**Kick-off: obstacle-course contest robot**

Our college team has a place in this season's robot contest and needs one remote-controlled machine. It must carry a load over an obstacle course. We build one this year. The drivers need it early, because practice wins more points than polish.

What it must do:
- Carry 1.5 kg on a base up to 230 mm across. The load is set on by hand before the start.
- Cross an open gap of 300 mm between two level banks, loaded or empty.
- Get ready to cross within 4 s, and be back in its travelling state within another 4 s.
- Drive at 0.6 m/s on the flat, and turn on a radius of 0.8 m, measured at the middle of its tail, for the slalom.

Contest rules:
- At the start it fits a 1 m square and stands no higher than 1.15 m.
- It weighs at most 16 kg without its load.
- Drive power is electric, 12 V and 250 W running. Short starting peaks are allowed.
- Commands come from the contest's infrared transmitter, with a 38 kHz carrier, from any side and under stage lights.
- A red button stops all motion. Releasing it must start nothing.

One charge lasts two matches of three minutes. The hall is dry, with a flat wooden floor. Students must be able to change a damaged part between matches.

Material and bought parts should stay below €2,000. Students' hours are not counted.

We have a normal college workshop: woodwork, welding, machine tools, printers, sheet-metal equipment and an electronics bench. Local firms do casting, moulding, gear cutting, extrusion and plating for us.

**Design reasoning**

**What a 300 mm gap asks of the wheelbase**

With its load I expect the machine to weigh about 15 kg, or 147 N. To cross without tipping, it needs four lines of support more than 300 mm apart, with the centre of mass between the middle two. Then any one line can hang over the gap.

A rigid chassis with four axles is the simple answer. Three pitches of 306 mm and a 96 mm tyre make 1,014 mm, which is over the start square. Smaller wheels would squeeze it in, but eight tyres would scrub through every slalom turn. A loose bridge would have to be laid and picked up again.

So the foremost line folds. Two arms, each with a driven wheel at its tip, stand upright at the start and swing down to the far bank. Measured from the front wheel's axle, the tip wheels land 565 mm ahead. Two free rollers lie 333 mm behind it and the rear wheels 639 mm behind. The closest pair, rollers and rear wheels, is 306 mm apart. The rollers clear a flat floor by 5 mm, so the rear hangs about 10 mm low over the gap (639 × 5/333).

**Three wheels on the floor, five drives alike**

One steered front wheel and two fixed rear wheels give a radius of 639 mm at 45° of steering. Fixed wheels on both sides would have to skid round.

The two tip wheels use the same drive as these three, so one batch and one spare serve all five. Each has a 37 mm gearmotor, 90:1. At 180 rpm a 96 mm tyre runs at 0.90 m/s. Its rated 0.85 N m gives 18 N at the tyre, or 53 N from three wheels.

The gearmotor's shaft should not carry the wheel. A turned 6061 housing holds two 698 bearings and a C45 axle. The wheel is dished over the housing, so the outer bearing's centre lies only 6.5 mm from the tyre's middle. The tyre is a glued strip of 3 mm rubber.

**Steering that survives a knock**

The front wheel's midplane passes through the kingpin, so drive force doesn't turn the steering. The drive hangs in a bent 5052 yoke. A 300 N knock at axle height acts 62 mm below the lower of two 6901 bearings, which are 34.6 mm apart. That bearing then takes 300 × 96.6/34.6 = 840 N, against 1.46 kN static. A 2 N m gearmotor turns the yoke through a crank and a parallel link. Turning the wheel on the spot asks about 0.4 N m, for 74 N on the tyre, a friction of 1 and a mean lever of 5 mm.

**Lifting the arms: cord or geared pivot**

An arm with its wheel weighs an estimated 1.6 kg, centred half a metre out, so it needs 8 N m when level. A gearmotor at the pivot would need that torque and a brake, and would take every landing shock in its teeth.

A cord from a mast 987 mm high pulls with a lever of about 0.39 m. The force is 20 N. On a 16 mm winding radius, with a tenth lost at the pulley, the winch needs 0.36 N m. A self-locking worm gearmotor gives 0.6 N m and needs no brake.

The cord can only pull. The stowed arm therefore leans 9° forward, so that its own weight starts it down. The driver's current limit holds the cord to 50 N. That bends the mast, a 15 mm tube with a 1.5 mm wall, to about 70 MPa at its upper gusset screw.

**A latch, because a cord cannot push**

With the front wheel over the gap, the tips carry the front. I allow half the weight: 37 N per arm at 800 mm, or 29 N m. A steel pin on the arm's heel, 78.7 mm from the pivot, rests on a sprung C45 pawl with 374 N. The force runs straight toward the pawl's pivot, so it doesn't lift the pawl. The 10 mm pin overhangs by 20 mm and sees 77 MPa. A steel stop keeps the arm from dropping below level, and a small servo lifts the pawl before the winch pulls.

**Light arms, open frame**

Each arm is four 6063 tubes with 1 mm walls, 44 mm wide over the tubes. The 20 mm wheel runs in the 24 mm between them. Spacers pass one wall of each tube and bear on the other, so the screws cannot crush it. Laser-cut 3 mm 5052 plates join the tubes. Both arms swing on one 10 mm steel bar in acetal hubs, which need no ball bearings at this slow motion.

For the chassis I compare a welded frame with a bolted one. Welding is lighter at the joints, but a bent member can't be changed between matches. Sawn 15 mm T-slot profile with M3 screws can, and its nuts slide when a position proves wrong. The €2,000 aim also decides how most pieces are made: from stock bars, cut plates and small turned parts, which need neither moulds nor a welding jig for a single machine.

Rollers, pulleys and skids are turned from acetal. The receiver case is printed in nylon. The load stands on a routed plywood disc, 260 mm across and 405 mm above the floor.

**Power, commands and leads**

Five wheels at 2.3 A, two winches at their 3 A limit and steering at 1.5 A make 19 A, or 228 W. A 12 V, 3.3 Ah pack lasts 10 minutes at that rate. A separate 7.2 V pack feeds the logic, so starting currents can't reset it.

The stop button opens a relay's coil circuit and cuts motors and servos. The controller restarts only on the transmitter's start key. One receiver looks forward from one mast, and four more sensors look sideways and back.

The driver, control and servo boards stand on a clear polycarbonate deck. Motor leads are tied at both ends of every moving loop, and bushings guard leads where they pass through plates.

**Putting it together**

1. Slide in the slot nuts, and build the side frames and cross members.
2. Fit the inner pivot cheeks with their latches, then sill, masts and braces.
3. Add the rear drives, then the front beam with its steering complete.
4. Push the pivot bar through, slide on each arm from outside, and close it with its outrigger.
5. Fit pulleys, winches, receiver, deck, packs and tray, and reeve the cords.

An arm comes off again once its cord and leads are free and its outrigger is off.

**Check against the brief**

- Load 1.5 kg, base 230 mm: the 260 mm tray has room. It has no rim, so grip on the plywood is to be tested. A start at the rated 53 N already asks a friction of 0.36 (53/147), and a load that slides off could hit a foot, so the tray must get a rim before release; the model still lacks it.
- Gap 300 mm: the supports span 306 mm, which is a thin margin. Balance ahead of the rollers, and the rear wheels' climb of 10 mm onto the far bank, are to be tested, loaded and empty.
- Ready in 4 s, and back in 4 s: 81.7° at 30°/s with ramps and latch takes about 3.3 s either way. The start of lowering, by weight alone, is to be tested.
- Speed 0.6 m/s: met, about 0.75 m/s at rated torque (0.90 × (1 − 2.3/14)).
- Turning radius 0.8 m: met, 0.64 m.
- 1 m square: met, about 825 mm long with the wheel steered and 670 mm wide over the leads.
- Height 1.15 m: met, 1,013 mm at the receiver's hood.
- Mass 16 kg: estimated at 13.5 kg, to be weighed.
- 12 V, 250 W: met at rated wheel torque, 228 W for the motors and about 242 W with both servos stalled. Wheels held at their 6 A limits would draw more, until the controller stops them after 2 s. A lasting load between 2.3 and 6 A isn't capped yet, so the controller must also limit the total.
- Two matches per charge: met, 10 minutes against 6.
- Infrared from any side: to be tested under stage lights.
- Stop without restart: provided, to be tested.
- Quick repair: frame and arms are bolted, to be tried by the team.
- €2,000: not costed, so the parts list must be priced before anything is ordered. Stock sections, five equal drives and the lack of tooling serve it.

Weak spots that stay open: the latch's 0.7 mm gap becomes 7 mm at the tip wheel, or 22 mm if the pawl catches only on its second step. Over the gap the front wheel then sinks 4 or 12 mm (639/1,204 of that), and more as the arms bend. Its climb onto the far bank must be worked out, and the pawl's steps set closer if it fails. Skids and rollers clear the floor by only 5 mm. The steering plate has webs of 1.7 mm between holes, whose strength under the 300 N knock is to be calculated before release. Laser-cut edges stay raw and need deburring by hand. The spring holds the pawl's tail against its servo horn, so the horn's rest angle must let the pawl drop fully; that and the driver boards' heat need a bench test.

design.py (build123d, millimetres) builds the pieces and their assembly, and ends with product, the parts list, where each made piece names the folder of its shop programs. Its other words: bodies: what moves as one, the first standing still; joins: how the copies of a body hold; joints: a tree, each at 0 in the pose drawn; stops: copies that meet at the end of a range; loops: pins that close a linkage; couples: gears, screws, belts and cables; followers: pushed along until they touch; rolls: how it runs on the floor; springs: their two ends; cables: drawn only; order: each copy with the way it comes from, and how far; show: about six seconds of the product at work; along: threaded on before the wire is fixed; carries: the load of its use; yearly: how many are made in a year; spec: the ratings, loads, sizes and flows of such a product; drives: what moves each axis; tools: tool points with their payload. Part 1 of 4:

FILE: design.py
"""Obstacle-course contest robot: an open aluminium chassis on three driven wheels, two rail arms with driven tip wheels
that cords lower from two masts, and a tray for the load. x runs across, y backward, z up.
With the arms latched level, it crosses a gap of 300 mm: the tip wheels carry the front over, and two gap rollers the rear."""
import contextlib
import math

from build123d import *


# ---------------------------------------------------------------- sizes
SIDES = (-1, 1)
CLEAR = {2: 2.4, 3: 3.4, 4: 4.5, 6: 6.6}  # clearance holes by thread
PLATE, THIN = 3, 2  # the two thicknesses of sheet; inside bend radius = thickness
BREAK, LEAD_IN = 0.3, 0.5  # chamfers
SLIP_FIT = 0.03  # the oversize of a reamer

# T-slot profile 15 x 15 for M3 nuts, with a core hole for M3
BAR = 15
HALF = BAR / 2
SLOT_MOUTH, SLOT_LIP, SLOT_WIDE, SLOT_WALL, SLOT_DEEP, CORE = 3.5, 1.1, 5.7, 3.6, 4.7, 2.5
END_THREAD = 13

# Chassis, by centre lines
SIDE_X, MAST_X, OUTRIGGER_X = 162.5, 177.5, 252.5
FRONT_Y, LOW_CROSS_Y, SILL_Y, TRAY_CROSS_Y, MAST_Y, STUB_Y, REAR_Y = -225, -150, -85, -95, 100, 431, 446
OUTER_POST_Y, CROSS_Y, MID_Y, REAR_POST_Y = MAST_Y - BAR, MAST_Y + BAR, MAST_Y + 2 * BAR, REAR_Y + BAR
FOOT_Z, LOW_Z, DECK_Z, TIE_Z, TOP_Z, REAR_POST_TOP, MAST_TOP = 15, 30, 137.5, 302.5, 317.5, 175, 987.5
SILL_Z, DECK_RAIL_Z, CROWN_Z = LOW_Z + BAR, DECK_Z - BAR, TOP_Z + BAR
RAIL_L, OUTRIGGER_L = MID_Y - FRONT_Y - BAR, REAR_Y - OUTER_POST_Y
MAST_WALL, TUBE_CORNER = 1.5, 0.4
BEAM_W, BEAM_H, BEAM_WALL, BEAM_Z = 40, 20, 2, 128  # front beam and sill; BEAM_Z is the front beam's underside
BEAM_Y = FRONT_Y - HALF + BEAM_W / 2
SILL_SCREW_PITCH, KEY_HOLE, SLEEVE_BORE = 22, 7, 3.2
ANGLE_LEG, ANGLE_HOLE = 25, 15
GUSSET_Z, GUSSET_X = (350, 372), 150
BRACE_W, BRACE_Z = 14, 165
BRACE_L = math.hypot(REAR_POST_Y - MAST_Y, CROWN_Z - BRACE_Z)
SKID_D, SKID_H, SKID_FLOOR = 14, 10, 5
# The gap rollers stand as high above the floor as the skids. They lie behind the centre of mass, and reach the far bank before
# the rear wheels leave the near one, which then hang only 10 mm low
GAP_ROLLER_AT, GAP_ROLLER_D, GAP_ROLLER_W = (80, LOW_Z), 50, 10

# Wheel drive, the same five times; z runs from the gearhead's face toward the wheel
GEARHEAD_D, GEARHEAD_L, CAN_D, CAN_L = 37, 32, 29, 38  # motor size 380
PILOT_D, PILOT_H, MOTOR_PCD, MOTOR_THREAD = 20, 1.5, 31, 7  # 37 mm gearmotor face: 4 x M3 on a 31 circle
MOTOR_SHAFT_D, MOTOR_SHAFT_L, SHAFT_FLAT, TERMINAL_R, TERMINAL_H = 6, 12.5, 0.5, 10, 4
FLANGE_D, FLANGE_T, NOSE_D = 38, 8, 23
BEARING_BORE, BEARING_OD, BEARING_W, BEARING_SPLIT = 8, 19, 6, 11.5  # bearing 698
RING_D, RING_L, ABUTMENT_D = 11, 3, 16
SEAT_D, JOURNAL_D = BEARING_OD + 0.02, BEARING_BORE - 0.02
FLOAT = 0.4  # both inner rings are clamped; the outer ring next to the wheel is bonded on its shoulder, the other floats this far from its own
BEARING_Z = (14.5, 14.5 + BEARING_W + RING_L)
HOUSING_L = BEARING_Z[1] + BEARING_W
COUPLING_D, COUPLING_Z, SET_SCREW_Z, KEY_WAY_D = 14, (2, 13.5), 5.5, 3
WHEEL_D, TYRE_T, WHEEL_W, WHEEL_Z, RIM_T, WEB_T = 96, 3, 20, 33, 2.5, 4
WEB_Z = HOUSING_L + RING_L
AXLE_FLATS, STUD_D, STUD_L = 6.5, 6, 10.5
REAR_WHEEL_X, REAR_WHEEL_Y, FRONT_WHEEL_Y = 228, 386, -253
AXLE_Z = WHEEL_D / 2
REAR_BRACKET_X = (178, 191)  # its screws in the rear cross members

# Steering
YOKE_Z, YOKE_W, STEER_RANGE = 100, 44, 45
KINGPIN_FLANGE_D, KINGPIN_FLANGE_T, KINGPIN_PCD, KINGPIN_PILOT, KINGPIN_THREAD = 30, 3, 22, 2.5, 11
HEAD_BORE, HEAD_OD, HEAD_SPLIT, HEAD_RING_D, HEAD_ABUTMENT_D = 12, 24, 15.8, 15, 21  # bearing 6901, as wide as a 698, 1.46 kN static
HEAD_D, HEAD_NOSE_D, HEAD_NOSE_L, HEAD_PCD = 40, 28, 21, 35
HEAD_BEARING_Z = (-HEAD_NOSE_L, BEAM_H - BEARING_W - FLOAT)  # from the beam's underside; so far apart that a knock of 300 N on the tyre asks 840 N
STEER_MOTOR, STEER_CAN_L, ENCODER_L = (105, -170), 32, 8  # motor size 365
STEER_ARM, LINK_W, STEER_STOP_R = 32, 14, 24
LINK_L = math.hypot(STEER_MOTOR[0], STEER_MOTOR[1] - FRONT_WHEEL_Y)
LINK_ANGLE = math.degrees(math.atan2(STEER_MOTOR[1] - FRONT_WHEEL_Y, STEER_MOTOR[0]))
STEER_BOLTS = [(-20, -224), (20, -224), (-20, -201), (20, -201), (80, -201), (124, -201)]
CRANK_T, CRANK_HUB, CRANK_END, CRANK_TAIL, CRANK_SLIT, PINCH_X = 7.5, 16, 12, 13, 2, -8
EYE_BORE, BUSH_BORE, BUSH_FLANGE_D, BUSH_FLANGE, BUSH_PLAY = 8, 4.2, 11, 4.3, 0.2
CRANK_Z = YOKE_Z + PLATE + 2 * (BUSH_FLANGE + BUSH_PLAY) + PLATE

# Arms: v runs from the pivot toward the arm's back, w toward its tip
ARM_X, PIVOT_Y, PIVOT_Z, LEAN, STOWED, LEVEL = 207.5, -18, 70, 11, 9, 90.7  # at LEVEL the tip wheels stand on the floor
RAIL_GAP, RAIL_W, RAIL_WALL, FRONT_RAIL_H, BACK_RAIL_H = 24, 10, 1, 15, 25
ARM_W = RAIL_GAP + 2 * RAIL_W
FRONT_V, BACK_V, FOOT_W, FRONT_RAIL_END, BACK_RAIL_END, TIP_AXLE = -22, 48, -48, 775, 840, (-12, 800)
ROLLER_W = (219, 341, 446, 566, 668)
ROLLER_D, ROLLER_L, ROLLER_BOSS, SPACER_D, SPACER_THREAD, SPACER_DRILLED = 25, 20, 10, 6, 11, 14
TIE_W, TIE_SPREAD, TIE_EDGE = (385, 616), 15, 7.5
ROOT_BOLTS = [(FRONT_V, -38), (FRONT_V, 55), (BACK_V, -30), (BACK_V, 55)]
TIP_BOLTS = [(FRONT_V, 705), (FRONT_V, 742), (BACK_V, 742), (BACK_V, 828)]
TIP_SPACERS = [(-10, 856), (22, 859), (56, 862)]
TIP_BUFFER, TIP_WINDOW = (68, 845), (-13, 38, 750, 850)
NOSE_START, TIP_PEG = 838, (4, 22)  # the nose is bevelled from inside the tyre's outline; the peg's width, and its height above the last spacer
LIGHTENING_D, LIGHTENING_PITCH = 10, 18
HUB_D, HUB_SPIGOT, PIVOT_D, COLLAR_D, COLLAR_L, END_PLAY = 28, 16, 10, 20, 10, 0.2
BUMPER_AT, BUMPER_L, BUMPER_H, BUMPER_T, BUMPER_PITCH, BUMPER_BAR = (187, 587), 38, 40, 10, 18, 22
CLEAT_T, CLEAT_EYE, EYE_D = 10, (88, 418), 8
TAPE_W, TAPE_WIDE = (190, 275, 410), 19
ARM_TIES_W, MAST_TIES_Z, CABLE_TIE = (250, 365, 480, 595), (440, 740), (2.5, 1)
ROOT_TIE_W, POST_TIES_Z, RAIL_TIES_Y, CAN_TIE = 105, (175, 205), (20, -170), GEARHEAD_L + 18  # both ends of each moving lead's loop are tied

# Latch and limit switches, in (y, z) on the inner cheeks
CHEEK_X, OUTER_CHEEK_X = SIDE_X - HALF, OUTRIGGER_X - HALF  # the faces that they lie on
CHEEK_SCREWS = [(-38, LOW_Z), (20, LOW_Z), (MID_Y, 64), (MID_Y, 110)]
OUTER_CHEEK_Z, CHEEK_WAY = (62, 112), (10, 84)
CATCH, CATCH_D, CATCH_BODY, CATCH_END_X = (70, -36), 10, 14, 157
PAWL_PIVOT, PAWL_TAIL, PAWL_SPRING, SPRING_ANCHOR, TAIL_D, PAWL_HUB = (70, 113), (87.5, 81), (78, 98), (115, 98), 8, 16
SERVO_AT, SERVO_L, SERVO_W, SERVO_NOSE, SERVO_PITCH, HORN_L, HORN_W, RELEASE = (95, 66), 32.4, 16.8, 8.4, 39.4, 26, 7, 35
SERVO_HOLES = [SERVO_L / 2 - SERVO_NOSE + s * SERVO_PITCH / 2 for s in SIDES]
BUFFER_D, BUFFER_H, ARM_STOP_D, ARM_STOP_L = 12, 10, 12, 12
SWITCH_T, SWITCH_PITCH, SWITCH_TAGS, SWITCH_HINGE, SWITCH_ROLLER, SWITCH_ROLLER_D = 6.4, 9.5, 8, (-7, 8.5), (7.5, 16.9), 4.8  # Omron SS-5GL2
SWITCH_PRESS, SWITCH_BEYOND, SWITCH_SETTING = 20, 2, 2  # at the arm's end: the lever's angle, the roller's lead on the pin; the slots' travel
LATCH_GAP = 0.7  # between the pawl and the catch pin, with the arm on its stop
PAWL_HEEL, PAWL_STEP, PAWL_STEP_W = 2, 1.5, 5.5  # the second step catches an arm whose tip has landed up to 22 mm high
FINGER_L, FINGER_W, FINGER_ROLLER, PAWL_PRESS = 15, 7, 11, 22  # the pawl's finger holds its switch closed on either step
PAWL_FLANGE = 5.5  # its bush holds the pawl clear of the level switch's lever
SPRING_D, SPRING_WIRE, SPRING_X = 5, 0.5, 166.7

# Mast heads and winches
PULLEY_D, PULLEY_W, PULLEY_Z, PULLEY_SPREAD, PULLEY_GAP, CORD_D = 40, 10, 953, 27, 1, 2
GROOVE_W, GROOVE_MOUTH, GROOVE_DEEP = 3, 7, 4  # the flanks take a cord 13 degrees out of plane, and the cleat pulls it 7.6 at most
KEEPER_GAP, GUARD_ANGLE = CORD_D / 2, 110  # keeper and guards stand too close to the rims for a slack cord to pass
PULLEY_PLATE_X = MAST_X + HALF + ARM_W
PULLEY_X = PULLEY_PLATE_X + PLATE + PULLEY_GAP + BUSH_PLAY + PULLEY_W / 2
WINCH_AT, WINCH_SLANT, WINCH_SCREW_Z = (164, 288), 145, (248, 283)  # slant: the motor's direction, from +y toward +z
WORM_BOX, WORM_NOSE, WORM_HOLES, WORM_CAN = (58, 40, 32), 20, (40, 28), (31, 57)  # 5840 worm gearmotor face: 4 x M4 on 40 x 28
WORM_SHAFT_D, WORM_SHAFT_L, WORM_FLAT = 8, 15, 1  # its D shaft, 7 across the flat
DRUM_D, DRUM_W, DRUM_FLANGE_D, DRUM_FLANGE_T, DRUM_Z, CORD_TURNS = 30, 20, 44, 2, 6.5, 8
DRUM_HUB_D, DRUM_HUB_Z, DRUM_SCREW_Z = 20, 3.5, 11.5
KNOT_D, KNOT_R = 3, DRUM_D / 2 + 2.5

# Receiver on the left mast
CASE_W, CASE_H, CASE_DEEP, CASE_WALL, CASE_TILT, CASE_TOP = 60, 80, 42, 2, 10, (76, 980)
CASE_SCREW_Z, CASE_BOSS, PILOT_HOLE = (938, 966), 5, 2.3
HOOD_BEND, HOOD_L, WINDOW_D, WINDOW_AT = 67, 92, 14, -12
RECEIVER_BOARD, RECEIVER_HOLES, RECEIVER_Z, RECEIVER_PLUG = (40, 44), [(-13, 17), (13, -17)], 30, -14
# Four more sensors look to the sides and, on each side of the mast, backward
EYE_HOLE, EYE_L, SIDE_EYE, BACK_EYE, EYE_PLUG = 8, 6, (4, 12), (20, -24), (14, 6)

# Tray
TRAY_D, TRAY_T, TRAY_Y, TRAY_Z, TRAY_PITCH, TRAY_WEB, TRAY_WEB_PITCH = 260, 4, -30, 401, 100, 60, 40
COUNTERSINK_D = 9  # for ISO 10642 M4

# Batteries and electrics; the deck and all on it
PACK, PACK_AT, CRADLE_W, CRADLE_H, CRADLE_PITCH = (46, 215, 24), (-218, 308), 50, 10, 24
LOGIC_PACK, LOGIC_CORNER, LOGIC_PACK_Y, STRAP_W, STRAP_T = (29, 27, 101), 7, -177, 20, 1
DECK_W, DECK_T, DECK_SCREW_X = 300, 3, (-135, 0, 135)
DECK_TOP = DECK_Z + HALF + DECK_T
BOARD_T, BOARD_LIFT, BOARD_EDGE, BOARD_HOLE, BOARD_CORNER, POST_STUD = 1.6, 8, 5, 3.2, 2, 8
DRIVER_BOARD, CONTROL_BOARD, SERVO_BOARD = (100, 70), (120, 100), (34, 70)
DRIVERS_AT = {"left arm": (-70, 165), "right arm": (70, 165), "front": (70, 255), "rear": (70, 345)}
CONTROL_AT, SERVO_BOARD_AT = (-72, 258), (0, 165)
DRIVER_PLUGS = {"supply": (0, 26), "A": (-28, 26), "B": (28, 26), "signal": (0, -29)}
CONTROL_PLUGS = {"left arm": (-36, -43), "right arm": (-12, -43), "front": (12, -43), "rear": (36, -43),
                 "left stowed": (-53, -31), "left level": (-53, -21.5), "left latched": (-53, -12), "left winch": (-53, 0),
                 "right stowed": (53, -31), "right level": (53, -21.5), "right latched": (53, -12), "right winch": (53, 0),
                 "receiver": (-53, 14.5), "encoder": (53, 14.5), "servos": (53, 29), "battery": (-36, 42), "relay": (34, 42)}
SERVO_PLUGS = {"supply": (0, 28), "signal": (0, -29), "left": (-12, -16), "right": (12, -16)}
BUS_AT, BUS_PITCH, BUS_SCREWS = {"plus": (-50, 360), "minus": (-20, 360)}, 11, 76  # the plus bus is a fuse block
RELAY_AT, RELAY_TAB, FUSE_AT, STOP_FUSE_AT, FUSE_SCREWS = (-85, 420), 22, (-120, 360), (-92, 360), 64
PANEL_W, PANEL_H, PANEL_SCREW_X, STOP_AT, MAIN_AT, STOP_HOLE, MAIN_HOLE = 90, 72, 32, (20, 178), (-24, 178), 16.2, 12.2

PLUG_AT, PLUG, PLUG_SCREWS, PLUG_PITCH = (-128, 419), (24, 16, 8), 28, 7.2  # the drive pack's XT60

DECK_WAY, WAY_D = (70, 406), 19  # the rear motors' leads go down here
MAIN_WIRE, MOTOR_WIRE, SIGNAL_WIRE, CORE_WIRE = 3.4, 2.4, 2, 1.2
MAST_LEAD = 2  # the receiver's lead lies this far behind the mast
TIE_ROOM = MOTOR_WIRE + 0.2  # under a cable tie, for a pair of motor leads
PIN_PITCH, SOCKET_PITCH, PACK_PITCH, RECEIVER_PITCH = 5, 2.5, 3.96, 2  # XT30, JST XH, JST VH and JST PH

X, Y, Z = Vector(1, 0, 0), Vector(0, 1, 0), Vector(0, 0, 1)
UP = (Align.CENTER, Align.CENTER, Align.MIN)
DOWN = (Align.CENTER, Align.CENTER, Align.MAX)


# ---------------------------------------------------------------- places worked out from the sizes
def turned(point, degrees, about=(0, 0)):
    c, s = math.cos(math.radians(degrees)), math.sin(math.radians(degrees))
    return about[0] + point[0] * c - point[1] * s, about[1] + point[0] * s + point[1] * c


def circle_of(pcd, count, start):
    return [turned((pcd / 2, 0), start + 360 * k / count) for k in range(count)]


def corners_of(length, width, about=(0, 0)):
    return [(about[0] + a * length / 2, about[1] + b * width / 2) for a in SIDES for b in SIDES]


def tie_bolts(w):
    return [(FRONT_V, w), (BACK_V, w - TIE_SPREAD), (BACK_V, w + TIE_SPREAD)]


def board_holes(size):
    return corners_of(size[0] - 2 * BOARD_EDGE, size[1] - 2 * BOARD_EDGE)


def beside_catch(lean, outward=0, onward=0):
    """A point (y, z) beside the catch pin at that lean: outward from the pivot, onward as the arm goes down."""
    return turned((CATCH_R + outward, onward), CATCH_ANGLE + lean, (PIVOT_Y, PIVOT_Z))


def on_switch(end, point):
    """A point of the limit switch at that end of the arm's travel, as (y, z)."""
    way, roller = 1 if end == LEVEL else -1, turned(SWITCH_LEVER, -SWITCH_PRESS, SWITCH_HINGE)
    inside = math.sqrt(SWITCH_TOUCH ** 2 - SWITCH_BEYOND ** 2)
    return beside_catch(end, point[1] - roller[1] - inside, way * (point[0] - roller[0] + SWITCH_BEYOND))


def on_pawl_switch(point):
    """A point of the switch that hangs over the pawl's finger, as (y, z)."""
    roller = turned(SWITCH_LEVER, -PAWL_PRESS, SWITCH_HINGE)
    return PAWL_PIVOT[0] + FINGER_ROLLER + roller[0] - point[0], PAWL_PIVOT[1] + (FINGER_W + SWITCH_ROLLER_D) / 2 + roller[1] - point[1]


def lever_pressed(pin):
    """The degrees by which the catch pin presses a switch's lever, from that point in the switch's own plane."""
    pin, lever = Vector(pin.X, pin.Y) - Vector(SWITCH_HINGE), Vector(SWITCH_LEVER)
    cosine = (pin.length ** 2 + lever.length ** 2 - SWITCH_TOUCH ** 2) / (2 * pin.length * lever.length)
    return round(math.degrees(math.atan2(lever.Y, lever.X) - math.atan2(pin.Y, pin.X) + math.acos(cosine)), 1) if cosine < 1 else 0


SWITCH_LEVER, SWITCH_TOUCH = (SWITCH_ROLLER[0] - SWITCH_HINGE[0], SWITCH_ROLLER[1] - SWITCH_HINGE[1]), (CATCH_D + SWITCH_ROLLER_D) / 2
CATCH_R, CATCH_ANGLE = math.hypot(*CATCH), math.degrees(math.atan2(CATCH[1], CATCH[0]))
ARM_STOP_AT = beside_catch(LEVEL, 0, (CATCH_D + ARM_STOP_D) / 2)
SWITCH_HOLES = [(s * SWITCH_PITCH / 2, 0) for s in SIDES]
MOTOR_HOLES, HEAD_HOLES, KINGPIN_HOLES = [circle_of(pcd, 4, 45) for pcd in (MOTOR_PCD, HEAD_PCD, KINGPIN_PCD)]
KEEPER_D, KEEPER_L = 2 * (PULLEY_SPREAD - KEEPER_GAP) - PULLEY_D, PULLEY_GAP + PULLEY_W + 1
DRUM_GUARDS = [turned(p, WINCH_SLANT, WINCH_AT) for p in circle_of(DRUM_FLANGE_D + 2 * KEEPER_GAP + SPACER_D, 2, GUARD_ANGLE)]
BEAM_BOLTS = STEER_BOLTS + [(s * (CHEEK_X - ANGLE_HOLE), FRONT_Y) for s in SIDES]
ARM_BOLTS = ROOT_BOLTS + tie_bolts(TIE_W[0]) + tie_bolts(TIE_W[1]) + TIP_BOLTS + [(FRONT_V, w) for w in ROLLER_W]
BUMPER_BOLTS = [turned((s * BUMPER_PITCH / 2, 0), -LEAN, BUMPER_AT) for s in SIDES]
WORM_SCREWS = corners_of(*WORM_HOLES, (WORM_BOX[0] / 2 - WORM_NOSE, 0))
STEER_PIN = turned((0, STEER_ARM), LINK_ANGLE)
STEER_STOP = turned(((CRANK_END + SPACER_D) / 2, STEER_STOP_R), LINK_ANGLE - STEER_RANGE, STEER_MOTOR)
CASE_SCREWS = corners_of(CASE_W - 2 * CASE_BOSS, CASE_H - 2 * CASE_BOSS)
DECK_BOLTS = [(BUS_AT[pole][0], BUS_AT[pole][1] + s * BUS_SCREWS / 2) for pole in BUS_AT for s in SIDES] + \
             [(x, y + s * FUSE_SCREWS / 2) for x, y in (FUSE_AT, STOP_FUSE_AT) for s in SIDES] + [(RELAY_AT[0] + RELAY_TAB, RELAY_AT[1])] + \
             [(PLUG_AT[0], PLUG_AT[1] + s * PLUG_SCREWS / 2) for s in SIDES]
DECK_POSTS = [(x + a, y + b) for (x, y), size in [*((at, DRIVER_BOARD) for at in DRIVERS_AT.values()), (CONTROL_AT, CONTROL_BOARD),
                                                     (SERVO_BOARD_AT, SERVO_BOARD)]
              for a, b in board_holes(size)]


def frame(origin, z_dir, x_dir=None):
    return Plane(origin, x_dir, z_dir).location if x_dir else Plane(origin, z_dir=z_dir).location


CASE_PLACE = Pos(-MAST_X, *CASE_TOP) * Rot(90 - CASE_TILT, 0, 0) * Pos(0, -CASE_H / 2, 0)
EYES = [frame((s * CASE_W / 2, *SIDE_EYE), X * s) for s in SIDES] + [frame((s * BACK_EYE[0], BACK_EYE[1], 0), -Z) for s in SIDES]


# ---------------------------------------------------------------- features that many pieces share
def rounded(corners, radius):
    """A polygon with rounded corners, as a sketch."""
    with BuildSketch() as sketch:
        Polygon(*corners, align=None)
        fillet(sketch.vertices(), radius)
    return sketch.sketch


def holes(d, *points):
    """Round holes in the sketch at hand."""
    with Locations(*points):
        Circle(d / 2, mode=Mode.SUBTRACT)


def cross_holes(axis, d, *heights):
    """Holes right through the piece at hand, square to its length."""
    with Locations(*[frame(Z * z, axis) for z in heights]):
        Cylinder(d / 2, 4 * BAR, mode=Mode.SUBTRACT)


def blind_hole(at, way, d, depth):
    with Locations(frame(at, way)):
        Cylinder(d / 2, depth, align=UP, mode=Mode.SUBTRACT)


def steps(*diameters):
    """Half the section of a stepped round piece, from (diameter, from z, to z)."""
    with BuildSketch(Plane.XZ) as sketch:
        for d, z0, z1 in diameters:
            with Locations((0, z0)):
                Rectangle(d / 2, z1 - z0, align=Align.MIN)
    return sketch.sketch


def rims(piece, *which):
    """The circular edges at (diameter, z)."""
    return [e for e in piece.edges().filter_by(GeomType.CIRCLE)
            if any(abs(2 * e.radius - d) < 1e-3 and (e.arc_center - Z * z).length < 1e-3 for d, z in which)]


def slot_outline():
    side = [(SLOT_MOUTH / 2, HALF), (SLOT_MOUTH / 2, HALF - SLOT_LIP), (SLOT_WIDE / 2, HALF - SLOT_LIP),
            (SLOT_WIDE / 2, HALF - SLOT_WALL), (SLOT_WIDE / 2 - SLOT_DEEP + SLOT_WALL, HALF - SLOT_DEEP)]
    side = [(HALF, HALF), *side, *[(-x, y) for x, y in reversed(side)]]
    return [tuple(round(c, 3) for c in turned(p, 90 * k)) for k in range(4) for p in side]


def slot_section():
    with BuildSketch() as sketch:
        Polygon(*slot_outline(), align=None)
        Circle(CORE / 2, mode=Mode.SUBTRACT)
    return sketch.sketch


def tube_section(width, height, wall):
    with BuildSketch() as sketch:
        RectangleRounded(width, height, TUBE_CORNER)
        Rectangle(width - 2 * wall, height - 2 * wall, mode=Mode.SUBTRACT)
    return sketch.sketch


def tap_ends(*ends):
    """M3 threads in the core, at the start (0) or at the far end (its length)."""
    for z in ends:
        blind_hole(Z * z, -Z if z else Z, 3, END_THREAD)


def bend_section(t, y, angle=90):
    """The section of a bend that starts at x = 0 and turns up, lying at y."""
    with BuildSketch(Plane.XZ.offset(-y)) as sketch:
        with BuildLine():
            outer = CenterArc((0, 2 * t), 2 * t, -90, angle)
            inner = CenterArc((0, 2 * t), t, -90, angle)
            Line(outer @ 0, inner @ 0)
            Line(outer @ 1, inner @ 1)
        make_face()
    return sketch.sketch


def flange_plane(t, angle=90):
    """The outer face of the flange after that bend; its x runs away from the bend."""
    return Plane.XY * Pos(0, 0, 2 * t) * Rot(0, -angle, 0) * Pos(0, 0, -2 * t)


# ---------------------------------------------------------------- chassis
def make_front_post():
    with BuildPart() as post:
        extrude(slot_section(), TOP_Z + HALF - FOOT_Z)
        cross_holes(Y, CLEAR[3], LOW_Z - FOOT_Z, TOP_Z - FOOT_Z)
        blind_hole((0, 0, 0), Z, 3, 9)  # for the skid
    return post.part


def make_mid_post():
    foot = LOW_Z - HALF
    with BuildPart() as post:
        extrude(slot_section(), TOP_Z + HALF - foot)
        cross_holes(Y, CLEAR[3], *[z - foot for z in (LOW_Z, DECK_RAIL_Z, TOP_Z)])
    return post.part


def make_rail():
    with BuildPart() as rail:
        extrude(slot_section(), RAIL_L)
        tap_ends(0, RAIL_L)
    return rail.part


def make_lower_rail():
    with BuildPart() as rail:
        extrude(slot_section(), RAIL_L)
        tap_ends(0, RAIL_L)
        cross_holes(X, CLEAR[3], LOW_CROSS_Y - FRONT_Y - HALF)
        cross_holes(X, CLEAR[4], GAP_ROLLER_AT[0] - FRONT_Y - HALF)
    return rail.part


def make_lower_cross():
    with BuildPart() as cross:
        extrude(slot_section(), 2 * SIDE_X - BAR)
        tap_ends(0, 2 * SIDE_X - BAR)
    return cross.part


def make_tray_cross():
    with BuildPart() as cross:
        extrude(slot_section(), 2 * SIDE_X + BAR)
        cross_holes(Y, CLEAR[3], HALF, 2 * SIDE_X + HALF)
    return cross.part


def make_long_cross():
    with BuildPart() as cross:
        extrude(slot_section(), 2 * OUTER_CHEEK_X)
        tap_ends(0, 2 * OUTER_CHEEK_X)
        cross_holes(X, CLEAR[3], *[OUTER_CHEEK_X + s * SIDE_X for s in SIDES])
    return cross.part


def make_outrigger_rail():
    start = OUTER_POST_Y + HALF
    with BuildPart() as rail:
        extrude(slot_section(), OUTRIGGER_L)
        tap_ends(0)
        cross_holes(X, CLEAR[3], CROSS_Y - start, REAR_Y - start)
        cross_holes(Y, CLEAR[3], STUB_Y - start)
    return rail.part


def make_outer_post():
    foot = SILL_Z - HALF
    with BuildPart() as post:
        extrude(slot_section(), TIE_Z + HALF - foot)
        cross_holes(Y, CLEAR[3], SILL_Z - foot, DECK_Z - foot)
        cross_holes(X, CLEAR[3], *[z - foot for z in (*OUTER_CHEEK_Z, TIE_Z)])
    return post.part


def make_stub_post():
    with BuildPart() as post:
        extrude(slot_section(), DECK_Z - SILL_Z - BAR)
        tap_ends(0, DECK_Z - SILL_Z - BAR)
    return post.part


def make_rear_post():
    foot = SILL_Z - HALF
    with BuildPart() as post:
        extrude(slot_section(), REAR_POST_TOP - foot)
        cross_holes(Y, CLEAR[3], SILL_Z - foot, DECK_Z - foot)
        cross_holes(X, CLEAR[3], DECK_RAIL_Z - foot)
    return post.part


def make_top_tie():
    with BuildPart() as tie:
        extrude(slot_section(), OUTRIGGER_X - MAST_X)
        tap_ends(OUTRIGGER_X - MAST_X)
        cross_holes(X, CLEAR[3], HALF)
    return tie.part


def make_mast():
    foot = LOW_Z - HALF
    with BuildPart() as mast:
        extrude(tube_section(BAR, BAR, MAST_WALL), MAST_TOP - foot)
        cross_holes(X, CLEAR[3], *[z - foot for z in (LOW_Z, TOP_Z, CROWN_Z, PULLEY_Z - PULLEY_SPREAD, PULLEY_Z + PULLEY_SPREAD)])
        cross_holes(Y, CLEAR[3], *[z - foot for z in (DECK_Z, TIE_Z, *GUSSET_Z, *CASE_SCREW_Z)])
    return mast.part


def make_front_beam():
    with BuildPart() as beam:
        extrude(tube_section(BEAM_W, BEAM_H, BEAM_WALL), 2 * CHEEK_X)
        for x, y in BEAM_BOLTS:
            blind_hole((y - BEAM_Y, 0, CHEEK_X + x), Y, SPACER_D + 0.1, BEAM_H / 2)
            blind_hole((y - BEAM_Y, 0, CHEEK_X + x), -Y, CLEAR[3], BEAM_H / 2)
    return beam.part


def sleeve(length, d=SPACER_D, bore=SLEEVE_BORE):
    with BuildPart() as tube:
        Cylinder(d / 2, length, align=UP)
        Hole(bore / 2)
    return tube.part


def make_beam_sleeve():
    """Stands in the front beam round each bolt, which would else crush it."""
    return sleeve(BEAM_H - BEAM_WALL)


def make_short_sleeve():
    """Takes the screws' force through the plastic cleats; one more is the steering's stop."""
    return sleeve(CLEAT_T)


def make_sill():
    with BuildPart() as sill:
        extrude(tube_section(BEAM_W, BEAM_H, BEAM_WALL), 2 * SIDE_X + BAR)
        for aside, z in corners_of(SILL_SCREW_PITCH, 2 * SIDE_X, (0, SIDE_X + HALF)):
            blind_hole((aside, BEAM_H / 2, z), -Y, KEY_HOLE, BEAM_H / 2)  # lets the screw's head through
            blind_hole((aside, 0, z), -Y, CLEAR[3], BEAM_H / 2)
    return sill.part


def make_corner_angle():
    with BuildPart() as angle:
        with BuildSketch():
            Rectangle(ANGLE_LEG, THIN, align=Align.MIN)
            Rectangle(THIN, ANGLE_LEG, align=Align.MIN)
        extrude(amount=HALF, both=True)
        blind_hole((ANGLE_HOLE, 0, 0), Y, CLEAR[3], THIN)
        blind_hole((0, ANGLE_HOLE, 0), X, CLEAR[3], THIN)
    return angle.part


def make_mast_gusset():
    inner, outer, foot, top = GUSSET_X - 10, MAST_X + HALF, CROWN_Z - 7, GUSSET_Z[1] + 8
    with BuildPart() as gusset:
        with BuildSketch():
            add(rounded([(inner, foot), (outer, foot), (outer, top), (outer - 25, top), (inner, top - 28)], 3))
            holes(CLEAR[3], (GUSSET_X, CROWN_Z), *[(MAST_X, z) for z in GUSSET_Z])
        extrude(amount=THIN)
    return gusset.part


def make_brace():
    with BuildPart() as brace:
        with BuildSketch():
            SlotCenterToCenter(BRACE_L, BRACE_W)
            holes(CLEAR[3], *[(s * BRACE_L / 2, 0) for s in SIDES])
        extrude(amount=PLATE)
    return brace.part


def make_skid():
    with BuildPart() as skid:
        revolve(steps((SKID_D, 0, SKID_H)), Axis.Z)
        revolve(steps((KEY_HOLE, 0, SKID_H - SKID_FLOOR), (CLEAR[3], 0, SKID_H)), Axis.Z, mode=Mode.SUBTRACT)
        chamfer(rims(skid, (SKID_D, 0)), 2)
    return skid.part


def make_gap_roller():
    edge = GAP_ROLLER_W / 2
    with BuildPart() as roller:
        revolve(steps((GAP_ROLLER_D, -edge, edge)), Axis.Z)
        revolve(steps((EYE_BORE, -edge, edge)), Axis.Z, mode=Mode.SUBTRACT)
        chamfer(rims(roller, *[(d, s * edge) for d in (GAP_ROLLER_D, EYE_BORE) for s in SIDES]), LEAD_IN)
    return roller.part


def make_roller_bush():
    return flanged_bush(PLATE, GAP_ROLLER_W, 0.1)


# ---------------------------------------------------------------- wheel drive
def make_bearing_housing():
    seat = BEARING_Z[0] + BEARING_W + FLOAT
    with BuildPart() as housing:
        revolve(steps((FLANGE_D, 0, FLANGE_T), (NOSE_D, FLANGE_T, HOUSING_L)), Axis.Z)
        revolve(steps((PILOT_D + 0.05, 0, COUPLING_Z[1]), (SEAT_D, 0, seat), (ABUTMENT_D, seat, BEARING_Z[1]),
                      (SEAT_D, BEARING_Z[1], HOUSING_L)), Axis.Z, mode=Mode.SUBTRACT)
        chamfer(rims(housing, (FLANGE_D, 0), (FLANGE_D, FLANGE_T), (NOSE_D, HOUSING_L), (PILOT_D + 0.05, 0), (SEAT_D, HOUSING_L)), LEAD_IN)
        chamfer(rims(housing, (SEAT_D, COUPLING_Z[1])), BREAK)
        with Locations(*MOTOR_HOLES):
            Cylinder(CLEAR[3] / 2, FLANGE_T, align=UP, mode=Mode.SUBTRACT)
        blind_hole((FLANGE_D / 2, 0, SET_SCREW_Z), -X, KEY_WAY_D, FLANGE_D / 2)  # for the set screw's key
    return housing.part


def make_wheel_axle():
    shoulder = WEB_Z + WEB_T - LEAD_IN
    with BuildPart() as axle:
        revolve(steps((COUPLING_D, *COUPLING_Z), (RING_D, COUPLING_Z[1], BEARING_Z[0]), (JOURNAL_D, BEARING_Z[0], shoulder),
                      (STUD_D, shoulder, shoulder + STUD_L)), Axis.Z)
        revolve(steps((MOTOR_SHAFT_D + 0.02, 0, MOTOR_SHAFT_L + 0.5)), Axis.Z, mode=Mode.SUBTRACT)
        chamfer(rims(axle, (COUPLING_D, COUPLING_Z[0]), (COUPLING_D, COUPLING_Z[1]), (MOTOR_SHAFT_D + 0.02, COUPLING_Z[0]),
                     (JOURNAL_D, shoulder)), BREAK)
        chamfer(rims(axle, (STUD_D, shoulder + STUD_L)), 0.8)
        with Locations(*[(0, s * (AXLE_FLATS + 2) / 2, WEB_Z - LEAD_IN) for s in SIDES]):  # two flats drive the wheel
            Box(BEARING_BORE, 2, WEB_T, align=UP, mode=Mode.SUBTRACT)
        blind_hole((COUPLING_D / 2, 0, SET_SCREW_Z), -X, 4, COUPLING_D / 2)
    return axle.part


def make_spacer_ring():
    with BuildPart() as ring:
        revolve(steps((RING_D, 0, RING_L)), Axis.Z)
        revolve(steps((BEARING_BORE + 0.1, 0, RING_L)), Axis.Z, mode=Mode.SUBTRACT)
    return ring.part


def make_wheel():
    rim, near, far = WHEEL_D - 2 * TYRE_T, WHEEL_Z - WHEEL_W / 2, WHEEL_Z + WHEEL_W / 2
    dish = rim - 2 * RIM_T
    with BuildPart() as wheel:
        revolve(steps((rim, near, far)), Axis.Z)
        revolve(steps((dish, near, WEB_Z), (dish, WEB_Z + WEB_T, far)), Axis.Z, mode=Mode.SUBTRACT)
        chamfer(rims(wheel, (dish, WEB_Z), (dish, WEB_Z + WEB_T)), 4)
        chamfer(rims(wheel, (rim, near), (rim, far), (dish, near), (dish, far)), LEAD_IN)
        with BuildSketch(Plane.XY.offset(WEB_Z)):
            Circle((BEARING_BORE + 0.05) / 2)
            Rectangle(2 * BEARING_BORE, AXLE_FLATS + 0.05, mode=Mode.INTERSECT)
        extrude(amount=WEB_T, mode=Mode.SUBTRACT)
    return wheel.part


def make_tyre():
    with BuildPart() as tyre:
        with BuildSketch(Plane.XY.offset(WHEEL_Z - WHEEL_W / 2)):
            Circle(WHEEL_D / 2)
            Circle(WHEEL_D / 2 - TYRE_T, mode=Mode.SUBTRACT)
        extrude(amount=WHEEL_W)
    return tyre.part


def rear_bracket(side):
    """Carries a rear drive; x runs backward to the bend, and the flange lies on both rear cross members."""
    axle, outside = REAR_WHEEL_Y - (REAR_Y - HALF - 2 * PLATE), REAR_WHEEL_X - WHEEL_Z + FLANGE_T + PLATE
    low, high = SILL_Z - HALF, DECK_Z + HALF
    with BuildPart() as bracket:
        with BuildSketch() as web:
            Polygon((0, low), (0, high), (-14, high), (axle - 22, AXLE_Z + 16), (axle - 22, AXLE_Z - 22), (-24, AXLE_Z - 22), (-14, low), align=None)
            fillet(web.vertices().filter_by_position(Axis.X, axle - 30, -1), 8)
            holes(NOSE_D + 0.2, (axle, AXLE_Z))
            holes(CLEAR[3], *[(axle + a, AXLE_Z + b) for a, b in MOTOR_HOLES])
        extrude(amount=PLATE, dir=Z)
        extrude(bend_section(PLATE, low), high - low, dir=Y)
        with BuildSketch(flange_plane(PLATE)) as flange:
            with Locations((0, low)):
                Rectangle(outside - 2 * PLATE - SIDE_X - HALF - 1, high - low, align=Align.MIN)
            fillet(flange.vertices().group_by(Axis.X)[-1], 3)
            holes(CLEAR[3], *[(outside - 2 * PLATE - x, z) for x in REAR_BRACKET_X for z in (SILL_Z, DECK_Z)])
        extrude(amount=PLATE)
        if side > 0:
            mirror(about=Plane.XZ, mode=Mode.REPLACE)
    return bracket.part


def make_left_rear_bracket():
    return rear_bracket(-1)


def make_right_rear_bracket():
    return rear_bracket(1)


# ---------------------------------------------------------------- steering
def make_steering_plate():
    (mx, my), back = STEER_MOTOR, BEAM_Y + BEAM_W / 2
    with BuildPart() as plate:
        with BuildSketch():
            add(rounded([(-24, FRONT_WHEEL_Y - 22), (24, FRONT_WHEEL_Y - 22), (52, FRONT_Y), (mx + 28, BEAM_Y), (mx + 28, my + 30),
                         (mx - 18, my + 30), (mx - 50, back), (-32, back), (-32, FRONT_Y - 10)], 8))
            holes(HEAD_NOSE_D + 0.2, (0, FRONT_WHEEL_Y))
            holes(PILOT_D + 0.2, STEER_MOTOR)
            holes(CLEAR[3], STEER_STOP, *STEER_BOLTS, *[(a, FRONT_WHEEL_Y + b) for a, b in HEAD_HOLES], *[(mx + a, my + b) for a, b in MOTOR_HOLES])
        extrude(amount=PLATE)
    return plate.part


def make_steering_head():
    """As high as the front beam, and bolted between the plates under and on it; z = 0 is the lower plate's face."""
    (low, high), seat = HEAD_BEARING_Z, HEAD_OD + 0.02
    with BuildPart() as head:
        revolve(steps((HEAD_NOSE_D, low, 0), (HEAD_D, 0, BEAM_H)), Axis.Z)
        revolve(steps((seat, low, low + BEARING_W), (HEAD_ABUTMENT_D, low, BEAM_H), (seat, high - FLOAT, BEAM_H)), Axis.Z, mode=Mode.SUBTRACT)
        chamfer(rims(head, (HEAD_NOSE_D, low), (HEAD_D, 0), (HEAD_D, BEAM_H), (seat, low), (seat, BEAM_H)), BREAK)
        with Locations(*HEAD_HOLES):
            Cylinder(SLEEVE_BORE / 2, BEAM_H, align=UP, mode=Mode.SUBTRACT)
    return head.part


def make_kingpin():
    """z = 0 is the flange's face on the yoke."""
    low, high = [BEAM_Z + z - YOKE_Z - PLATE for z in HEAD_BEARING_Z]
    journal, top = HEAD_BORE - 0.02, high + BEARING_W - LEAD_IN
    with BuildPart() as pin:
        revolve(steps((BEARING_BORE, -KINGPIN_PILOT, 0), (KINGPIN_FLANGE_D, 0, KINGPIN_FLANGE_T), (HEAD_RING_D, KINGPIN_FLANGE_T, low), (journal, low, top)), Axis.Z)
        chamfer(rims(pin, (BEARING_BORE, -KINGPIN_PILOT), (KINGPIN_FLANGE_D, 0), (KINGPIN_FLANGE_D, KINGPIN_FLANGE_T)), BREAK)
        chamfer(rims(pin, (journal, top)), LEAD_IN)
        blind_hole(Z * top, -Z, 4.2, KINGPIN_THREAD + 3)
        blind_hole(Z * top, -Z, 5, KINGPIN_THREAD)
        with Locations(*KINGPIN_HOLES):
            Cylinder(1.5, KINGPIN_FLANGE_T, align=UP, mode=Mode.SUBTRACT)
    return pin.part


def make_kingpin_sleeve():
    """Clamped between the inner rings."""
    return sleeve(HEAD_BEARING_Z[1] - HEAD_BEARING_Z[0] - BEARING_W, HEAD_RING_D, HEAD_BORE + 0.1)


def make_yoke():
    """Lies on its top face; the leg carries the front drive."""
    pin = -(WHEEL_Z - FLANGE_T - 2 * PLATE)
    ear, axle, edge = (pin + STEER_PIN[0], -STEER_PIN[1]), YOKE_Z - PLATE - AXLE_Z, YOKE_W / 2
    with BuildPart() as yoke:
        with BuildSketch() as top:
            Polygon((0, edge), (pin - 16, edge), (ear[0] - 9, -4), (ear[0] - 9, ear[1] - 8), (ear[0] + 8, ear[1] - 8), (pin + 4, -edge), (0, -edge), align=None)
            fillet(top.vertices().filter_by_position(Axis.X, ear[0] - 10, -1), 6)
            holes(BEARING_BORE + 0.2, (pin, 0))
            holes(CLEAR[3], *[(pin + a, b) for a, b in KINGPIN_HOLES])
            holes(CLEAR[4], ear)
        extrude(amount=PLATE, dir=Z)
        extrude(bend_section(PLATE, -edge), YOKE_W, dir=Y)
        with BuildSketch(flange_plane(PLATE)) as leg:
            Rectangle(axle + edge, YOKE_W, align=(Align.MIN, Align.CENTER))
            fillet(leg.vertices().group_by(Axis.X)[-1], 15)
            holes(NOSE_D + 0.2, (axle, 0))
            holes(CLEAR[3], *[(axle + a, b) for a, b in MOTOR_HOLES])
        extrude(amount=PLATE)
    return yoke.part


def crank_outline():
    hub, end = CRANK_HUB / 2, CRANK_END / 2
    side = [(-CRANK_TAIL, -hub), (hub, -hub), (2 * hub, -end), (STEER_ARM, -end)]
    with BuildSketch() as shape:
        Polygon(*side, *[(x, -y) for x, y in reversed(side)], align=None)
        fillet(shape.vertices().filter_by_position(Axis.X, 1, STEER_ARM - 1), 10)
        fillet(shape.vertices().group_by(Axis.X)[0], 1)
        with Locations((STEER_ARM, 0)):
            Circle(end)
    return shape.sketch


def make_steering_crank():
    """Its D bore is slit, and a screw across the slit clamps it on the motor's shaft."""
    hub, bore = CRANK_HUB / 2, (MOTOR_SHAFT_D + 0.02) / 2
    with BuildPart() as crank:
        with BuildSketch():
            add(crank_outline())
            holes(4, (STEER_ARM, 0))
        extrude(amount=CRANK_T)
        with BuildSketch():
            Circle(bore)
            with Locations((0, SHAFT_FLAT)):
                Rectangle(2 * bore, 2 * bore, mode=Mode.INTERSECT)
            Rectangle(CRANK_TAIL, CRANK_SLIT, align=(Align.MAX, Align.CENTER))
        extrude(amount=CRANK_T, mode=Mode.SUBTRACT)
        blind_hole((PINCH_X, 0, CRANK_T / 2), -Y, CLEAR[4], hub)
        blind_hole((PINCH_X, 0, CRANK_T / 2), Y, 4, hub)
    return crank.part


def make_steering_link():
    with BuildPart() as link:
        with BuildSketch():
            SlotCenterToCenter(LINK_L, LINK_W)
            holes(EYE_BORE, *[(s * LINK_L / 2, 0) for s in SIDES])
        extrude(amount=PLATE)
    return link.part


def flanged_bush(flange, journal, clearance):
    d, length = EYE_BORE - clearance, flange + journal + 2 * BUSH_PLAY
    with BuildPart() as bush:
        revolve(steps((BUSH_FLANGE_D, 0, flange), (d, flange, length)), Axis.Z)
        revolve(steps((BUSH_BORE, 0, length)), Axis.Z, mode=Mode.SUBTRACT)
        chamfer(rims(bush, (d, length), (BUSH_FLANGE_D, flange)), BREAK)
    return bush.part


def make_pivot_bush():
    return flanged_bush(BUSH_FLANGE, PLATE, 0.04)


# ---------------------------------------------------------------- arms
def spacer_holes(bolts):
    """A spacer passes the wall at -x and bears inside the other, so that its screw can't crush the tube."""
    for w in bolts:
        blind_hole((0, 0, w - FOOT_W), -X, SPACER_D + 0.1, RAIL_W / 2)
        blind_hole((0, 0, w - FOOT_W), X, CLEAR[3], RAIL_W / 2)


def make_front_rail():
    with BuildPart() as rail:
        extrude(tube_section(RAIL_W, FRONT_RAIL_H, RAIL_WALL), FRONT_RAIL_END - FOOT_W)
        spacer_holes([w for v, w in ARM_BOLTS if v == FRONT_V])
    return rail.part


def back_rail(lightened):
    bolts = [w for v, w in ARM_BOLTS if v == BACK_V]
    with BuildPart() as rail:
        extrude(tube_section(RAIL_W, BACK_RAIL_H, RAIL_WALL), BACK_RAIL_END - FOOT_W)
        spacer_holes(bolts)
        if lightened:  # where the bending is small, and clear of the ties
            row = range(ROLLER_W[0], TIP_BOLTS[0][1] + LIGHTENING_PITCH, LIGHTENING_PITCH)
            cross_holes(X, LIGHTENING_D, *[w - FOOT_W for w in row if min(abs(w - b) for b in bolts) > TIE_SPREAD])
    return rail.part


def make_inner_back_rail():
    return back_rail(False)


def make_outer_back_rail():
    return back_rail(True)


def spacer(length):
    with BuildPart() as rod:
        revolve(steps((SPACER_D, 0, length)), Axis.Z)
        for z, way in ((0, Z), (length, -Z)):
            blind_hole(Z * z, way, CORE, SPACER_DRILLED)
            blind_hole(Z * z, way, 3, SPACER_THREAD)
    return rod.part


def make_rail_spacer():
    return spacer(ARM_W - 2 * RAIL_WALL)


def make_long_spacer():
    return spacer(ARM_W)


def make_roller():
    boss, edge = RAIL_GAP / 2 - BREAK, ROLLER_L / 2
    with BuildPart() as roller:
        revolve(steps((ROLLER_BOSS, -boss, boss), (ROLLER_D, -edge, edge)), Axis.Z)
        revolve(steps((SPACER_D + 0.1, -boss, boss)), Axis.Z, mode=Mode.SUBTRACT)
        chamfer(rims(roller, (ROLLER_D, -edge), (ROLLER_D, edge)), 1.5)
        chamfer(rims(roller, (SPACER_D + 0.1, -boss), (SPACER_D + 0.1, boss)), BREAK)
    return roller.part


def make_root_plate():
    front, back, heel, top = FRONT_V - FRONT_RAIL_H / 2, BACK_V + BACK_RAIL_H / 2, CATCH[0] + 11, ROOT_BOLTS[1][1] + 10
    with BuildPart() as plate:
        with BuildSketch():
            add(rounded([(front, FOOT_W), (heel, FOOT_W), (heel, CATCH[1] + 12), (back, 8), (back, top), (front, top)], 6))
            add(rounded([(-10, 20), (32, 10), (32, top - 12), (-10, top - 12)], 6), mode=Mode.SUBTRACT)
            holes(HUB_SPIGOT + SLIP_FIT, (0, 0))
            holes(CATCH_D + SLIP_FIT, CATCH)
            holes(CLEAR[3], *ROOT_BOLTS)
        extrude(amount=PLATE)
    return plate.part


def tie_sketch(w):
    front, back, wide = FRONT_V - TIE_EDGE, BACK_V + TIE_EDGE, TIE_SPREAD + TIE_EDGE
    return rounded([(front, w - TIE_EDGE), (BACK_V - 26, w - TIE_EDGE), (BACK_V - 8, w - wide), (back, w - wide),
                    (back, w + wide), (BACK_V - 8, w + wide), (BACK_V - 26, w + TIE_EDGE), (front, w + TIE_EDGE)], 5)


def make_tie_plate():
    with BuildPart() as tie:
        with BuildSketch():
            add(tie_sketch(0))
            holes(CLEAR[3], *tie_bolts(0))
        extrude(amount=PLATE)
    return tie.part


def make_bumper_plate():
    """The inner tie at the upper station, drawn out backward to carry the bumper."""
    reach = BUMPER_AT[0] - BACK_V
    with BuildPart() as plate:
        with BuildSketch():
            add(tie_sketch(TIE_W[1]))
            with Locations(Pos(*BUMPER_AT) * Rot(0, 0, -LEAN)):
                with Locations((BUMPER_L / 2 - 3, 0)):
                    RectangleRounded(reach + BUMPER_L / 2, BUMPER_BAR, 5, align=(Align.MAX, Align.CENTER))
                with Locations((-reach / 2 - 4, 0)):
                    SlotOverall(reach - 36, 10, mode=Mode.SUBTRACT)
            holes(CLEAR[3], *tie_bolts(TIE_W[1]))
            holes(CLEAR[4], *BUMPER_BOLTS)
        extrude(amount=PLATE)
    return plate.part


def make_bumper_pad():
    with BuildPart() as pad:
        with BuildSketch():
            RectangleRounded(BUMPER_L, BUMPER_H, 8)
            holes(CLEAR[4], *[(s * BUMPER_PITCH / 2, 0) for s in SIDES])
        extrude(amount=BUMPER_T)
    return pad.part


def make_cord_cleat():
    (v, w), low, high = CLEAT_EYE, TIE_W[0] - TIE_SPREAD - 10, TIE_W[0] + TIE_SPREAD + 10
    with BuildPart() as cleat:
        with BuildSketch():
            add(rounded([(BACK_V - 10, low), (v - 14, low), (v + 11, low + 26), (v + 11, w + 11), (v - 12, w + 11), (v - 26, high), (BACK_V - 10, high)], 7))
            holes(EYE_D, CLEAT_EYE)
            holes(SPACER_D + 0.1, *tie_bolts(TIE_W[0])[1:])
        extrude(amount=CLEAT_T)
    return cleat.part

def tip_plate(peg):
    """An open frame: a strip on each rail, a rung below the wheel and one above it. The nose is bevelled, so that the tyre meets an edge first."""
    front, back, low = FRONT_V - FRONT_RAIL_H / 2, BACK_V + BACK_RAIL_H / 2, TIP_BOLTS[0][1] - 8
    rung, ear, boss, (v0, v1, w0, w1) = TIP_BOLTS[1][1] - 6, TIP_BUFFER[0] + 8, MOTOR_PCD / 2 + 5, TIP_WINDOW
    first, last = TIP_SPACERS[0], TIP_SPACERS[-1]
    with BuildPart() as plate:
        with BuildSketch() as shape:
            add(rounded([(front, low), (FRONT_V + 8, low), (FRONT_V + 12, rung), (back, rung), (back, TIP_BUFFER[1] - 22), (ear, TIP_BUFFER[1] - 8),
                         (ear, TIP_BUFFER[1] + 8), (back, last[1] + 7), (first[0] - 4, first[1] + 7), (front, NOSE_START)], 4))
            add(rounded([(v0, w0), (v1, w0), (v1, w1), (v0 + 8, w1 - 2), (v0, NOSE_START - 4)], 6), mode=Mode.SUBTRACT)
            with Locations(TIP_AXLE):
                Circle(boss)
            fillet([corner for corner in shape.vertices() if abs(math.dist(tuple(corner)[:2], TIP_AXLE) - boss) < 1e-3
                    and abs(corner.Y - TIP_AXLE[1]) > 1], 4)
            if peg:
                with Locations((last[0], last[1] + TIP_PEG[1] / 2)):
                    SlotOverall(TIP_PEG[1], TIP_PEG[0], rotation=90)
            holes(NOSE_D + 0.2, TIP_AXLE)
            holes(CLEAR[3], *TIP_BOLTS, *TIP_SPACERS, *[(TIP_AXLE[0] + a, TIP_AXLE[1] + b) for a, b in MOTOR_HOLES])
            holes(CLEAR[4], TIP_BUFFER)
        extrude(amount=PLATE)
    return plate.part


def make_tip_plate():
    return tip_plate(False)


def make_inner_tip_plate():
    return tip_plate(True)


def make_pivot_hub():
    """The arm's plain bearing; z runs outward from the arm's middle."""
    inner, outer, bore = CHEEK_X + COLLAR_L + 2 * END_PLAY - ARM_X, OUTER_CHEEK_X - PLATE - END_PLAY - ARM_X, PIVOT_D + 0.1
    with BuildPart() as hub:
        revolve(steps((HUB_SPIGOT, inner, outer), (HUB_D, -ARM_W / 2, ARM_W / 2)), Axis.Z)
        revolve(steps((bore, inner, outer)), Axis.Z, mode=Mode.SUBTRACT)
        chamfer(rims(hub, *[(d, z) for d in (HUB_SPIGOT, bore) for z in (inner, outer)], *[(HUB_D, s * ARM_W / 2) for s in SIDES]), LEAD_IN)
    return hub.part


def make_pivot_bar():
    with BuildPart() as bar:
        Cylinder(PIVOT_D / 2, 2 * (OUTER_CHEEK_X + PLATE))
        chamfer(bar.edges().filter_by(GeomType.CIRCLE), LEAD_IN)
    return bar.part


def make_catch_pin():
    inner, outer = CATCH_END_X - ARM_X, ARM_W / 2 + PLATE
    with BuildPart() as pin:
        revolve(steps((CATCH_D, inner, outer), (CATCH_BODY, -ARM_W / 2, ARM_W / 2)), Axis.Z)
        chamfer(rims(pin, (CATCH_D, inner), (CATCH_D, outer), *[(CATCH_BODY, s * ARM_W / 2) for s in SIDES]), LEAD_IN)
    return pin.part


# ---------------------------------------------------------------- pivot cheeks and latch
def make_inner_cheek():
    low, notch, tongue, ear = LOW_Z - HALF, CROSS_Y - HALF - 1, (SILL_Z + HALF + 1, DECK_Z - HALF - 1), DECK_Z
    with BuildPart() as cheek:
        with BuildSketch():
            add(rounded([(PIVOT_Y - 30, low), (notch, low), (notch, tongue[0]), (MID_Y + HALF, tongue[0]), (MID_Y + HALF, tongue[1]), (notch, tongue[1]),
                         (notch, ear), (PAWL_PIVOT[0], ear), (ARM_STOP_AT[0] + 12, ARM_STOP_AT[1] + 10), (ARM_STOP_AT[0] - 10, ARM_STOP_AT[1] + 10),
                         (PIVOT_Y - 30, PIVOT_Z + 8)], 3))
            with Locations((SERVO_AT[0], SERVO_AT[1] - SERVO_NOSE + SERVO_L / 2)):
                Rectangle(SERVO_W + 0.4, SERVO_L + 0.4, mode=Mode.SUBTRACT)
            holes(WAY_D, CHEEK_WAY)
            holes(PIVOT_D + 0.2, (PIVOT_Y, PIVOT_Z))
            holes(CLEAR[4], PAWL_PIVOT, ARM_STOP_AT, GAP_ROLLER_AT)
            holes(CLEAR[3], *CHEEK_SCREWS, SPRING_ANCHOR)
            holes(CLEAR[2], *[(SERVO_AT[0], SERVO_AT[1] + z) for z in SERVO_HOLES])
            for end in (STOWED, LEVEL):
                with Locations(*[on_switch(end, p) for p in SWITCH_HOLES]):
                    SlotCenterToCenter(SWITCH_SETTING, CLEAR[2], rotation=CATCH_ANGLE + end, mode=Mode.SUBTRACT)
            with Locations(*[on_pawl_switch(p) for p in SWITCH_HOLES]):
                SlotCenterToCenter(SWITCH_SETTING, CLEAR[2], rotation=90, mode=Mode.SUBTRACT)
        extrude(amount=PLATE)
    return cheek.part


def make_arm_stop():
    """The catch pin lands on it, steel on steel, and holds the level arm up over the gap."""
    return sleeve(ARM_STOP_L, ARM_STOP_D, BUSH_BORE)


def make_switch_pad():
    """Brings the pawl's switch into the pawl's plane."""
    with BuildPart() as pad:
        with BuildSketch():
            SlotCenterToCenter(SWITCH_PITCH, 8)
            holes(CLEAR[2], *SWITCH_HOLES)
        extrude(amount=PLATE)
    return pad.part


def make_outer_cheek():
    back, (low, high) = OUTER_POST_Y + HALF, OUTER_CHEEK_Z
    with BuildPart() as cheek:
        with BuildSketch():
            add(rounded([(PIVOT_Y - 13, PIVOT_Z - 14), (back - BAR, SILL_Z - 5), (back, SILL_Z - 5), (back, high + 14), (back - BAR, high + 14),
                         (PIVOT_Y - 13, PIVOT_Z + 12)], 6))
            add(rounded([(PIVOT_Y + 14, PIVOT_Z - 7), (back - BAR - 4, SILL_Z + 7), (back - BAR - 4, high - 1), (PIVOT_Y + 14, PIVOT_Z + 11)], 5), mode=Mode.SUBTRACT)
            holes(PIVOT_D + 0.2, (PIVOT_Y, PIVOT_Z))
            holes(CLEAR[3], (OUTER_POST_Y, low), (OUTER_POST_Y, high))
        extrude(amount=PLATE)
    return cheek.part


def make_pawl_bush():
    return flanged_bush(PAWL_FLANGE, PLATE, 0.04)


def make_pawl():
    """Props the catch pin on one of two steps when the arm is level; the pin lifts it on its way there. Its origin is its pivot."""
    pin, tail, eye = [Vector(*p) - Vector(*PAWL_PIVOT) for p in (beside_catch(LEVEL), PAWL_TAIL, PAWL_SPRING)]
    face, lip = pin.length - CATCH_D / 2 - LATCH_GAP, CATCH_D / 2 + END_PLAY
    lift = math.degrees((PAWL_HEEL + 2 * PAWL_STEP_W / 3) / face)  # each step is square to its line from the pivot, so that the load can't lift the pawl
    second = [turned((face - PAWL_STEP, k * PAWL_STEP_W / 3), lift) for k in (-2, 1)]
    with BuildPart() as pawl:
        with BuildSketch():
            with Locations(Rot(0, 0, math.degrees(math.atan2(pin.Y, pin.X)))):
                add(rounded([(0, -PAWL_HUB / 2 + 1), (face - 8, -lip - 5), (pin.length + 2, -lip - 5), (pin.length + 2, -lip), (face, -lip),
                             (face, PAWL_HEEL), *second, (0, PAWL_HEEL)], 0.4))
            Circle(PAWL_HUB / 2)
            SlotCenterPoint(tail / 2, tail, TAIL_D)
            SlotCenterPoint((FINGER_L / 2, 0), (FINGER_L, 0), FINGER_W)
            holes(EYE_BORE, (0, 0))
            holes(3, eye)
        extrude(amount=PLATE)
    return pawl.part


# ---------------------------------------------------------------- mast heads and winches
def make_pulley_plate():
    with BuildPart() as plate:
        with BuildSketch():
            SlotCenterToCenter(2 * PULLEY_SPREAD, 12, rotation=90)
            holes(CLEAR[4], (0, 0))
            holes(CLEAR[3], *[(0, s * PULLEY_SPREAD) for s in SIDES])
        extrude(amount=PLATE)
    return plate.part


def make_pulley_bush():
    return flanged_bush(PULLEY_GAP, PULLEY_W, 0.1)


def make_pulley():
    edge, rim, root = PULLEY_W / 2, PULLEY_D / 2, PULLEY_D / 2 - GROOVE_DEEP
    with BuildPart() as pulley:
        revolve(steps((PULLEY_D, -edge, edge)), Axis.Z)
        with BuildSketch(Plane.XZ):
            Polygon((root, GROOVE_W / 2), (root, -GROOVE_W / 2), (rim, -GROOVE_MOUTH / 2), (rim, GROOVE_MOUTH / 2), align=None)
        revolve(axis=Axis.Z, mode=Mode.SUBTRACT)
        revolve(steps((EYE_BORE, -edge, edge)), Axis.Z, mode=Mode.SUBTRACT)
        chamfer(rims(pulley, *[(d, s * edge) for d in (PULLEY_D, EYE_BORE) for s in SIDES]), LEAD_IN)
    return pulley.part


def make_cord_keeper():
    """Closes the top of the pulley's groove."""
    return sleeve(KEEPER_L, KEEPER_D)


def make_drum_guard():
    """Spans both flanges of the drum."""
    with BuildPart() as rod:
        revolve(steps((SPACER_D, 0, DRUM_Z + 2 * DRUM_FLANGE_T + DRUM_W - PLATE)), Axis.Z)
        blind_hole((0, 0, 0), Z, CORE, SPACER_DRILLED)
        blind_hole((0, 0, 0), Z, 3, SPACER_THREAD)
    return rod.part
